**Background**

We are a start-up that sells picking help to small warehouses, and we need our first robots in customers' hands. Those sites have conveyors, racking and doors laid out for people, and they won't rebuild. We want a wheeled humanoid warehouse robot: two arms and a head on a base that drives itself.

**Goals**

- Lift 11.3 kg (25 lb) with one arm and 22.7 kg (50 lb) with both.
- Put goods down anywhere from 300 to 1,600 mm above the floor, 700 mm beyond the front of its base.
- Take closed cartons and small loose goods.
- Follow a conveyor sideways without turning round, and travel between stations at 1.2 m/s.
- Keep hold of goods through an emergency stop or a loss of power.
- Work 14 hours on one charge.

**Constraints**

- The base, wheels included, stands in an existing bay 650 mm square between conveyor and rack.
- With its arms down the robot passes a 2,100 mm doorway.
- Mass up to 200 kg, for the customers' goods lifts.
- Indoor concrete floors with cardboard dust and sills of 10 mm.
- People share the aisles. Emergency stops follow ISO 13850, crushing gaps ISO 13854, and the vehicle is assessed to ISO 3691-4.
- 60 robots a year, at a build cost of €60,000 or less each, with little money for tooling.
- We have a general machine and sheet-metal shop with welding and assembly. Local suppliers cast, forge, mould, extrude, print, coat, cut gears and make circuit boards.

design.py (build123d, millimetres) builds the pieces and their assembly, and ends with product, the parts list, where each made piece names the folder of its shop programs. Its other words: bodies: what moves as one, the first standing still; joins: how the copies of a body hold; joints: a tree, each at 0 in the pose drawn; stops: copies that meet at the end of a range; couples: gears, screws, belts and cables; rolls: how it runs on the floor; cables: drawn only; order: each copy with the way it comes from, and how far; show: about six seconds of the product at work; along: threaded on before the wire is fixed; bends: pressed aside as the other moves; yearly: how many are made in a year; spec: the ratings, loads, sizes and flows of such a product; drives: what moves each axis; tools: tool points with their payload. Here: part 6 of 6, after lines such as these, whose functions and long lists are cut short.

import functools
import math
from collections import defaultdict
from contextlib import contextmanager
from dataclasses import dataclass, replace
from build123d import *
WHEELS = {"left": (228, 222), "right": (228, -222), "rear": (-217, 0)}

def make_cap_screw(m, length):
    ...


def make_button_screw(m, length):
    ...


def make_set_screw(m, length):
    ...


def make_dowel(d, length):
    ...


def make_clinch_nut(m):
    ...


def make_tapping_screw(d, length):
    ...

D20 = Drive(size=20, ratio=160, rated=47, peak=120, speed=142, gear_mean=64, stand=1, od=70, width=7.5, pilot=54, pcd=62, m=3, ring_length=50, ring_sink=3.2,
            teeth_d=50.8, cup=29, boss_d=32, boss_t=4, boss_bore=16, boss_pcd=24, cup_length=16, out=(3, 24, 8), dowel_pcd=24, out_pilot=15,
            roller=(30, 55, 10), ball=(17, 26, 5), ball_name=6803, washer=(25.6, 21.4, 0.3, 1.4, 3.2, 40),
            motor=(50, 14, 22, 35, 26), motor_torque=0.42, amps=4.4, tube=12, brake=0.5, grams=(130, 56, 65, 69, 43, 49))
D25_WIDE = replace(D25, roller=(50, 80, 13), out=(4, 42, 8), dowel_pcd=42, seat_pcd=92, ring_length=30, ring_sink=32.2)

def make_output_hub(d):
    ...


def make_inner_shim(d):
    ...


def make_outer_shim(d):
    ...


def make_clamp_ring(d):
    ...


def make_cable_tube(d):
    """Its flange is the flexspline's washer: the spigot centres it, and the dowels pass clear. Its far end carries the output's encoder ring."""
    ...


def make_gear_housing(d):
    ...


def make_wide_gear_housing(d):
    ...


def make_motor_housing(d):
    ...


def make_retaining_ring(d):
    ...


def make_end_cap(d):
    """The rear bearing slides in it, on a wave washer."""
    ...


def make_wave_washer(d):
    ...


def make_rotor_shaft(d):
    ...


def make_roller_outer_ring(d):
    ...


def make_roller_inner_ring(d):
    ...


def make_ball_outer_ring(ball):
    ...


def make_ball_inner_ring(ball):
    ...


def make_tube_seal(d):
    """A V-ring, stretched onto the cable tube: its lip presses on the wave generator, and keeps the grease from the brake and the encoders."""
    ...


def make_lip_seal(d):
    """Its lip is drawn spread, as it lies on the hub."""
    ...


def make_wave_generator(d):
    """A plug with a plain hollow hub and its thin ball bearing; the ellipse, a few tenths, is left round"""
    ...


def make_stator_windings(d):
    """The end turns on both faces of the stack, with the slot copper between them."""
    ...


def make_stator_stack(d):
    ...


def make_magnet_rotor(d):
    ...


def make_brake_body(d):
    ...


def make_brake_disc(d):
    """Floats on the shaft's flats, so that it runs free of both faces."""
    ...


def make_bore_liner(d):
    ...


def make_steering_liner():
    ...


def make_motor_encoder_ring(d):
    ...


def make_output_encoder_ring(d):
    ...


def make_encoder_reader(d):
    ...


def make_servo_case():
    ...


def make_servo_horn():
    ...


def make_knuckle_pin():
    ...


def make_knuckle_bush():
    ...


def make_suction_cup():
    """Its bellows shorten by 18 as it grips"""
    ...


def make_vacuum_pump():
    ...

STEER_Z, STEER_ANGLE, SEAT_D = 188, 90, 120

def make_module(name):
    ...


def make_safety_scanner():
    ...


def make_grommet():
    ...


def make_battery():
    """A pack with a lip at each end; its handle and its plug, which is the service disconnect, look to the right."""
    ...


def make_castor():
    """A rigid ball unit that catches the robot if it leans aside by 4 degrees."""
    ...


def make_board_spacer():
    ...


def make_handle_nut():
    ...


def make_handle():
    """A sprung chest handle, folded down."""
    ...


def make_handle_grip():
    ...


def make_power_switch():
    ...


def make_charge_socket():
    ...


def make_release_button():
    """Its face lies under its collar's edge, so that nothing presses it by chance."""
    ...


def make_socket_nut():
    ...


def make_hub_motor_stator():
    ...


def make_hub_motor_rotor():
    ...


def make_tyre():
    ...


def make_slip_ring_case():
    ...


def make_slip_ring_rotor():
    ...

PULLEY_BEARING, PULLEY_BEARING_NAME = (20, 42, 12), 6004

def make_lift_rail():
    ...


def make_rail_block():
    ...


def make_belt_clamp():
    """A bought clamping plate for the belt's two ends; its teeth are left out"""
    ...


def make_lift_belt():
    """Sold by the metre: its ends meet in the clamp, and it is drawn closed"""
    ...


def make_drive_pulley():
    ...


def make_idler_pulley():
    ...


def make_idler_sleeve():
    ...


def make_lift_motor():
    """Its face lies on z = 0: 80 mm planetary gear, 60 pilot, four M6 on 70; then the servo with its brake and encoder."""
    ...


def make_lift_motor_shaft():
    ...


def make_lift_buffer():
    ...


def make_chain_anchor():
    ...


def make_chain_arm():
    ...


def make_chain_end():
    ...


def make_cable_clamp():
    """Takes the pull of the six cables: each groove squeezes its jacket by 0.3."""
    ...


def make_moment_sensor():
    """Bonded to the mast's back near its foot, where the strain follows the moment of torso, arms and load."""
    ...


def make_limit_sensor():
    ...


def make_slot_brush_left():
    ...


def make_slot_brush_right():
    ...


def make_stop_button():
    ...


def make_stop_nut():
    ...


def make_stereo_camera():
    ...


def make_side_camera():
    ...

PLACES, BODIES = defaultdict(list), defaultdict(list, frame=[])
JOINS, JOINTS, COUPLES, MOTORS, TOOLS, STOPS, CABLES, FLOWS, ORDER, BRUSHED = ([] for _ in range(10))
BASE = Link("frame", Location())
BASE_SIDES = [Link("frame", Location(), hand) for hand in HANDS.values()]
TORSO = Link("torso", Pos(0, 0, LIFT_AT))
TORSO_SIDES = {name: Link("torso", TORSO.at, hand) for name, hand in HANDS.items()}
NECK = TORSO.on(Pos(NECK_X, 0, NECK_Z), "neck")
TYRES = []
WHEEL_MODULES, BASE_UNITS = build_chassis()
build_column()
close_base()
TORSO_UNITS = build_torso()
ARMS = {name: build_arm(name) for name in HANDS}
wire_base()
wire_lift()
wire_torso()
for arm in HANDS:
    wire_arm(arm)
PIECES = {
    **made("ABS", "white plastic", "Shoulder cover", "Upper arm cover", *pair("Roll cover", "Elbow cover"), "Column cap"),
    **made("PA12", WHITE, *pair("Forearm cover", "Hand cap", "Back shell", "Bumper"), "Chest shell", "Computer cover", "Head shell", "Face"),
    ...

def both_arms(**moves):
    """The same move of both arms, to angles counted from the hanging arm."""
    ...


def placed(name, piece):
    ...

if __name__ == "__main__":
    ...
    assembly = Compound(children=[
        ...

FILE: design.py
        *placed("Wave generator 20", make_wave_generator(D20)),  # Wave generator 20
        *placed("Stator stack 20", make_stator_stack(D20)),  # Stator stack 20
        *placed("Stator windings 20", make_stator_windings(D20)),  # Stator windings 20
        *placed("Magnet rotor 20", make_magnet_rotor(D20)),  # Magnet rotor 20
        *placed("Ball outer ring 20", make_ball_outer_ring(D20.ball)),  # Ball outer ring 20
        *placed("Ball inner ring 20", make_ball_inner_ring(D20.ball)),  # Ball inner ring 20
        *placed("Wave washer 20", make_wave_washer(D20)),  # Wave washer 20
        *placed("Tube seal 20", make_tube_seal(D20)),  # Tube seal 20
        *placed("Motor encoder ring 20", make_motor_encoder_ring(D20)),  # Motor encoder ring 20
        *placed("Output encoder ring 20", make_output_encoder_ring(D20)),  # Output encoder ring 20
        *placed("Encoder reader 20", make_encoder_reader(D20)),  # Encoder reader 20
        *placed("Brake body 20", make_brake_body(D20)),  # Brake body 20
        *placed("Brake disc 20", make_brake_disc(D20)),  # Brake disc 20
        *placed("Roller outer ring 20", make_roller_outer_ring(D20)),  # Roller outer ring 20
        *placed("Roller inner ring 20", make_roller_inner_ring(D20)),  # Roller inner ring 20
        *placed("Bore liner 20", make_bore_liner(D20)),  # Bore liner 20
        *placed("Lip seal 20", make_lip_seal(D20)),  # Lip seal 20
        *placed("Inner shim 20", make_inner_shim(D20)),  # Inner shim 20
        *placed("Outer shim 20", make_outer_shim(D20)),  # Outer shim 20
        *placed("Retaining ring 20", make_retaining_ring(D20)),  # Retaining ring 20
        *placed("Gear housing 20", make_gear_housing(D20)),  # Gear housing 20
        *placed("Output hub 20", make_output_hub(D20)),  # Output hub 20
        *placed("Clamp ring 20", make_clamp_ring(D20)),  # Clamp ring 20
        *placed("Motor housing 20", make_motor_housing(D20)),  # Motor housing 20
        *placed("End cap 20", make_end_cap(D20)),  # End cap 20
        *placed("Cable tube 20", make_cable_tube(D20)),  # Cable tube 20
        *placed("Rotor shaft 20", make_rotor_shaft(D20)),  # Rotor shaft 20
        *placed("Roller outer ring 25 wide", make_roller_outer_ring(D25_WIDE)),  # Roller outer ring 25 wide
        *placed("Roller inner ring 25 wide", make_roller_inner_ring(D25_WIDE)),  # Roller inner ring 25 wide
        *placed("Bore liner 25 wide", make_bore_liner(D25_WIDE)),  # Bore liner 25 wide
        *placed("Lip seal 25 wide", make_lip_seal(D25_WIDE)),  # Lip seal 25 wide
        *placed("Inner shim 25 wide", make_inner_shim(D25_WIDE)),  # Inner shim 25 wide
        *placed("Outer shim 25 wide", make_outer_shim(D25_WIDE)),  # Outer shim 25 wide
        *placed("Gear housing 25 wide", make_wide_gear_housing(D25_WIDE)),  # Gear housing 25 wide
        *placed("Output hub 25 wide", make_output_hub(D25_WIDE)),  # Output hub 25 wide
        *placed("Clamp ring 25 wide", make_clamp_ring(D25_WIDE)),  # Clamp ring 25 wide
        *placed("Set screw M5x12", make_set_screw(5, 12)),  # Set screw M5x12
        *placed("Cap screw M4x16", make_cap_screw(4, 16)),  # Cap screw M4x16
        *placed("Cap screw M6x22", make_cap_screw(6, 22)),  # Cap screw M6x22
        *placed("Button screw M6x25", make_button_screw(6, 25)),  # Button screw M6x25
        *placed("Dowel 4x12", make_dowel(4, 12)),  # Dowel 4x12
        *placed("Dowel 4x20", make_dowel(4, 20)),  # Dowel 4x20
        *placed("Cap screw M4x18", make_cap_screw(4, 18)),  # Cap screw M4x18
        *placed("Cap screw M4x55", make_cap_screw(4, 55)),  # Cap screw M4x55
        *placed("Cap screw M3x25", make_cap_screw(3, 25)),  # Cap screw M3x25
        *placed("Cap screw M6x25", make_cap_screw(6, 25)),  # Cap screw M6x25
        *placed("Cap screw M4x25", make_cap_screw(4, 25)),  # Cap screw M4x25
        *placed("Cap screw M6x20", make_cap_screw(6, 20)),  # Cap screw M6x20
        *placed("Cap screw M3x8", make_cap_screw(3, 8)),  # Cap screw M3x8
        *placed("Cap screw M3x14", make_cap_screw(3, 14)),  # Cap screw M3x14
        *placed("Cap screw M4x8", make_cap_screw(4, 8)),  # Cap screw M4x8
        *placed("Cap screw M8x30", make_cap_screw(8, 30)),  # Cap screw M8x30
        *placed("Button screw M3x6", make_button_screw(3, 6)),  # Button screw M3x6
        *placed("Cap screw M5x16", make_cap_screw(5, 16)),  # Cap screw M5x16
        *placed("Cap screw M3x12", make_cap_screw(3, 12)),  # Cap screw M3x12
        *placed("Cap screw M6x30", make_cap_screw(6, 30)),  # Cap screw M6x30
        *placed("Cap screw M8x25", make_cap_screw(8, 25)),  # Cap screw M8x25
        *placed("Dowel 6x40", make_dowel(6, 40)),  # Dowel 6x40
        *placed("Cap screw M5x30", make_cap_screw(5, 30)),  # Cap screw M5x30
        *placed("Cap screw M5x12", make_cap_screw(5, 12)),  # Cap screw M5x12
        *placed("Clinch nut M3", make_clinch_nut(3)),  # Clinch nut M3
        *placed("Button screw M4x10", make_button_screw(4, 10)),  # Button screw M4x10
        *placed("Cap screw M5x18", make_cap_screw(5, 18)),  # Cap screw M5x18
        *placed("Cap screw M3x10", make_cap_screw(3, 10)),  # Cap screw M3x10
        *placed("Cap screw M4x12", make_cap_screw(4, 12)),  # Cap screw M4x12
        *placed("Cap screw M6x16", make_cap_screw(6, 16)),  # Cap screw M6x16
        *placed("Button screw M3x12", make_button_screw(3, 12)),  # Button screw M3x12
        *placed("Button screw M4x8", make_button_screw(4, 8)),  # Button screw M4x8
        *placed("Cap screw M5x45", make_cap_screw(5, 45)),  # Cap screw M5x45
        *placed("Dowel 5x12", make_dowel(5, 12)),  # Dowel 5x12
        *placed("Dowel 5x16", make_dowel(5, 16)),  # Dowel 5x16
        *placed("Dowel 5x20", make_dowel(5, 20)),  # Dowel 5x20
        *placed("Cap screw M5x22", make_cap_screw(5, 22)),  # Cap screw M5x22
        *placed("Cap screw M5x65", make_cap_screw(5, 65)),  # Cap screw M5x65
        *placed("Cap screw M3x22", make_cap_screw(3, 22)),  # Cap screw M3x22
        *placed("Cap screw M5x20", make_cap_screw(5, 20)),  # Cap screw M5x20
        *placed("Clinch nut M4", make_clinch_nut(4)),  # Clinch nut M4
        *placed("Button screw M5x12", make_button_screw(5, 12)),  # Button screw M5x12
        *placed("Cap screw M2.5x8", make_cap_screw(2.5, 8)),  # Cap screw M2.5x8
        *placed("Cap screw M2.5x14", make_cap_screw(2.5, 14)),  # Cap screw M2.5x14
        *placed("Tapping screw 2.9x9.5", make_tapping_screw(2.9, 9.5)),  # Tapping screw 2.9x9.5
        *placed("Tapping screw 2.9x16", make_tapping_screw(2.9, 16)),  # Tapping screw 2.9x16
        *placed("Cap screw M3x16", make_cap_screw(3, 16)),  # Cap screw M3x16
        *placed("Dowel 6x20", make_dowel(6, 20)),  # Dowel 6x20
        *placed("Dowel 6x12", make_dowel(6, 12)),  # Dowel 6x12
        *placed("Cap screw M4x30", make_cap_screw(4, 30)),  # Cap screw M4x30
        *placed("Dowel 5x14", make_dowel(5, 14)),  # Dowel 5x14
        *placed("Dowel 3x10", make_dowel(3, 10)),  # Dowel 3x10
        *placed("Dowel 3x16", make_dowel(3, 16)),  # Dowel 3x16
        *placed("Cap screw M3x50", make_cap_screw(3, 50)),  # Cap screw M3x50
        *placed("Cap screw M5x14", make_cap_screw(5, 14)),  # Cap screw M5x14
        *placed("Button screw M3x8", make_button_screw(3, 8)),  # Button screw M3x8
        *placed("Cap screw M2.5x10", make_cap_screw(2.5, 10)),  # Cap screw M2.5x10
        *placed("Button screw M4x12", make_button_screw(4, 12)),  # Button screw M4x12
        *placed("Cap screw M6x35", make_cap_screw(6, 35)),  # Cap screw M6x35
        *placed("Tapping screw 2.9x6.5", make_tapping_screw(2.9, 6.5)),  # Tapping screw 2.9x6.5
        *placed("Ball outer ring 6004", make_ball_outer_ring(PULLEY_BEARING)),  # Ball outer ring 6004
        *placed("Ball inner ring 6004", make_ball_inner_ring(PULLEY_BEARING)),  # Ball inner ring 6004
        *placed("Board spacer", make_board_spacer()),  # Board spacer
        *placed("Servo case", make_servo_case()),  # Servo case
        *placed("Servo horn", make_servo_horn()),  # Servo horn
        *placed("Knuckle pin", make_knuckle_pin()),  # Knuckle pin
        *placed("Knuckle bush", make_knuckle_bush()),  # Knuckle bush
        *placed("Suction cup", make_suction_cup()),  # Suction cup
        *placed("Vacuum pump", make_vacuum_pump()),  # Vacuum pump
        *placed("Hub motor stator", make_hub_motor_stator()),  # Hub motor stator
        *placed("Hub motor rotor", make_hub_motor_rotor()),  # Hub motor rotor
        *placed("Tyre", make_tyre()),  # Tyre
        *placed("Slip ring case", make_slip_ring_case()),  # Slip ring case
        *placed("Slip ring rotor", make_slip_ring_rotor()),  # Slip ring rotor
        *placed("Steering liner", make_steering_liner()),  # Steering liner
        *placed("Cable clamp", make_cable_clamp()),  # Cable clamp
        *placed("Chain anchor", make_chain_anchor()),  # Chain anchor
        *placed("Chain arm", make_chain_arm()),  # Chain arm
        *placed("Chain end", make_chain_end()),  # Chain end
        *placed("Grommet", make_grommet()),  # Grommet
        *placed("Slot brush left", make_slot_brush_left()),  # Slot brush left
        *placed("Slot brush right", make_slot_brush_right()),  # Slot brush right
        *placed("Safety scanner", make_safety_scanner()),  # Safety scanner
        *placed("Moment sensor", make_moment_sensor()),  # Moment sensor
        *placed("Release button", make_release_button()),  # Release button
        *placed("Minus busbar", make_module("Minus busbar")),  # Minus busbar
        *placed("Control fuse", make_module("Control fuse")),  # Control fuse
        *placed("Buffer battery", make_module("Buffer battery")),  # Buffer battery
        *placed("Castor", make_castor()),  # Castor
        *placed("Battery", make_battery()),  # Battery
        *placed("Main contactor", make_module("Main contactor")),  # Main contactor
        *placed("Main fuse", make_module("Main fuse")),  # Main fuse
        *placed("Safety relay", make_module("Safety relay")),  # Safety relay
        *placed("Converter", make_module("Converter")),  # Converter
        *placed("Braking resistor", make_module("Braking resistor")),  # Braking resistor
        *placed("Computer", make_module("Computer")),  # Computer
        *placed("Lift amplifier", make_module("Lift amplifier")),  # Lift amplifier
        *placed("Bus terminator", make_module("Bus terminator")),  # Bus terminator
        *placed("Router", make_module("Router")),  # Router
        *placed("Torso hub", make_module("Torso hub")),  # Torso hub
        *placed("Lift motor", make_lift_motor()),  # Lift motor
        *placed("Lift motor shaft", make_lift_motor_shaft()),  # Lift motor shaft
        *placed("Lift rail", make_lift_rail()),  # Lift rail
        *placed("Rail block", make_rail_block()),  # Rail block
        *placed("Lift belt", make_lift_belt()),  # Lift belt
        *placed("Drive pulley", make_drive_pulley()),  # Drive pulley
        *placed("Idler pulley", make_idler_pulley()),  # Idler pulley
        *placed("Idler sleeve", make_idler_sleeve()),  # Idler sleeve
        *placed("Belt clamp", make_belt_clamp()),  # Belt clamp
        *placed("Lift buffer", make_lift_buffer()),  # Lift buffer
        *placed("Limit sensor", make_limit_sensor()),  # Limit sensor
        *placed("Handle", make_handle()),  # Handle
        *placed("Handle grip", make_handle_grip()),  # Handle grip
        *placed("Handle nut", make_handle_nut()),  # Handle nut
        *placed("Power switch", make_power_switch()),  # Power switch
        *placed("Charge socket", make_charge_socket()),  # Charge socket
        *placed("Socket nut", make_socket_nut()),  # Socket nut
        *placed("Stop button", make_stop_button()),  # Stop button
        *placed("Stop nut", make_stop_nut()),  # Stop nut
        *placed("Stereo camera", make_stereo_camera()),  # Stereo camera
        *placed("Side camera", make_side_camera()),  # Side camera
    ])

product = {
    "name": "Wheeled two-arm warehouse robot with a lift column",
    "yearly": 60,
    "pieces": PIECES,
    "bodies": dict(BODIES),
    "joins": JOINS,
    "joints": JOINTS,
    "stops": STOPS,
    "couples": COUPLES,
    "bends": BRUSHED,
    "drives": MOTORS,
    "tools": TOOLS,
    # The base is short and the arms are long, so it works to a load chart, as a crane does: 22.7 kg at full reach would tip it, by 51 N m.
    #   The controller weighs the load by the joints' currents, and keeps the centre of mass 50 or more behind the front wheels: that allows 22.7 kg with the elbows down
    #   and the pads 880 ahead of the base's centre, and 7 kg at the full 1190. Apart from it, the safety relay reads the two moment sensors on the mast, and stops every drive at 40.
    #   Travel pose: upper arms 45 degrees back, elbows at 130, lift at 1050. Loaded, it tips at 2.3 m/s2 or 13 degrees; empty, it leans on a castor at 1.8.
    #   Only in that pose does it drive at 1.5 m/s, or take slopes (6 % at most) and sills (10 at most); on these it keeps to 0.35 m/s, which is 13 J of the 32 that would throw it over.
    #   The wheels' drivers limit their push to 220 N in all, and the three brakes give as much: 1.07 m/s2 loaded, of which a slope of 6 % takes 0.59.
    #   In any other pose it creeps: 0.1 m/s (1 J of 3) and 0.25 m/s2 (it tips at 0.55).
    "rolls": {"along": [0, 1, 0], "wheels": TYRES},  # it drives any way that the wheels are steered
    # 48 V, so no earth: battery (51.2 V, 100 A) > plug > fuse 80 A > two contactors in series > the power board's screw terminals > minus busbar > battery; all 16 mm2 (d 8).
    #   Charging: socket > fuse 30 A > battery > minus busbar > socket (4 mm2, d 5 each way).
    #   The board precharges from the first contactor (d 3), then lets the second close; it brakes into the resistor, and feeds four fused lines, with 5 A on each plug contact:
    #   lift 25 A (4 mm2, d 7): lift amplifier > motor 20 A and its brake (d 7), encoder (d 4)
    #   wheels 15 A (1.5 mm2, d 6; speeding up at 1.5 m/s draws 9): six driver boards in a chain > three steering drives, and three hub motors 8 A, 21 A peak,
    #     with encoder and brake through the slip rings of 25 A (d 5, 2.5, 2)
    #   left and right 15 A each (a shoulder at 260 N m and full speed draws 14; the controller holds an arm to that): drag chain > torso hub >
    #     seven driver boards in a chain through the joints' bores (1.5 mm2, d 6, then 1 mm2, d 5). Leads pass the bores with their crimped contacts bare; the plugs' shells are clipped on after.
    #     They twist with the joints, so they are loose, fine-stranded PTFE cores, one to each plug contact, in a braided sleeve.
    # Drag chain: three chain cables a side, d 7 each: 2 x 1.5 mm2 for 48 V; 7 x 0.5 mm2 for three 24 V lines, two returns, run and release; 2 x 2 x 0.25 mm2, screened, for a bus and a stop channel.
    # Each driver board: motor (d 4; 10, 8.2 or 4.4 A, 25 A peak), brake 24 V, pulsed from 48 (d 2), encoder reader and thermistor 5 V (d 2.5).
    #   An arm's last board passes CAN and the hold line on to the hand's servo (d 3), and switches its pump and release valve (d 1.5, in that lead's jacket).
    # CAN: five separate lines at 1 Mbit/s, none with more than 8 nodes (250 Hz at half load). Each begins at a terminated port of the computer and ends in 120 ohm:
    #   each arm's in its hand's servo, the neck's in the tilt servo, the lift's in its amplifier, the wheels' in the bus terminator. The last two only pass through the power board.
    # 24 V 20 A: fuse 15 A > converter > minus busbar (d 4 each way); the rocker switch turns it on (d 3). Its output goes to the control fuses beside it (4 mm2, d 5), and nowhere else:
    #   15 A (2.5 mm2, d 5): the contactors' second poles > fuses on the power board: 0.5 A for each chain, 5 A for the lift amplifier and for the neck's servos (d 3)
    #   5 A (1 mm2, d 3), always on: power board > computer with its fan, router and cameras (d 4, flat in the collar)
    #   3 A (0.5 mm2, d 4): safety relay > run line (fused at 0.5 A), contactor coils (d 3), three scanners (d 5), two moment sensors and the lift's two limit sensors (d 3)
    #   5 A (0.75 mm2, d 4): buffer battery
    # Hold line, 24 V 5 A, from the buffer battery's own fuse (d 4): hand servos, pumps and, fused at 2.5 A, the release buttons. Neither a stop nor a blown fuse or a tripped battery cuts it,
    #   so the servos hold and the pumps run on, for an hour if need be; a person can prise their 55 N open.
    # Stop: the two buttons' contacts in series (d 3, then in the drag chain), the scanners and the moment sensors > safety relay. It opens the run line, on which every driver brakes;
    #   0.3 s later it drops both contactors, whose mirror contacts it watches (d 3). Without the drives' 24 V each board blocks its bridge, shuts its gate supply down
    #   and lets the brake fall in, whatever the motors feed back. The lift, all 14 arm joints, steering and wheels are then braked; the computer stays on.
    #   From 1.5 m/s it stands after 1.25 m. The relay reads speed and pose from the lift's bus (d 6) and sets the scanners' field to suit: 2 m ahead at full speed.
    #   Below 980, where less than 120 can stay between a shoulder and the foot cover, lift and shoulders move only while nobody is within 1.5 m.
    #   The same lock holds lift and arms at any height in a pose that brings an elbow, forearm or hand within 120 of the base.
    # Brake release: while the drives are off, each of four buttons (d 3) puts the hold line on the brakes of an arm, the lift or the wheels for as long as it is held.
    #   The lift then sinks against its shorted windings, and an arm against the braking resistor.
    "cables": CABLES,
    "order": ORDER,
    "show": [
        {"move": {"lift": -400, "neck tilt": 15, **both_arms(shoulder_pitch=15, shoulder_roll=28, arm_twist=20, elbow=70, forearm_twist=5, wrist_yaw=0, wrist_pitch=-15, grip=45)}, "seconds": 1.6},
        {"move": both_arms(shoulder_roll=12, arm_twist=23, forearm_twist=-20, wrist_yaw=17, wrist_pitch=10, grip=0), "seconds": 0.8},
        {"move": {"lift": -340, **both_arms(shoulder_pitch=-45, arm_twist=5, elbow=130, forearm_twist=-6, wrist_yaw=12, wrist_pitch=6)}, "seconds": 1.5},
        {"move": {"neck pan": 40, "neck tilt": -30, "roll": 400}, "seconds": 1.7},
        {"move": {"lift": 200, "neck pan": 0, **both_arms(shoulder_pitch=-5, arm_twist=13, elbow=95, forearm_twist=-11, wrist_yaw=14, wrist_pitch=3)}, "seconds": 1.6},
        {"move": {**both_arms(shoulder_roll=24, grip=30), **{f"{name} steering": -STEER_ANGLE for name in WHEELS}}, "seconds": 1.2},
    ],
    "spec": {"size": [None, None, 1880], "grams": 160000, "volts": 48, "flows": FLOWS},
}
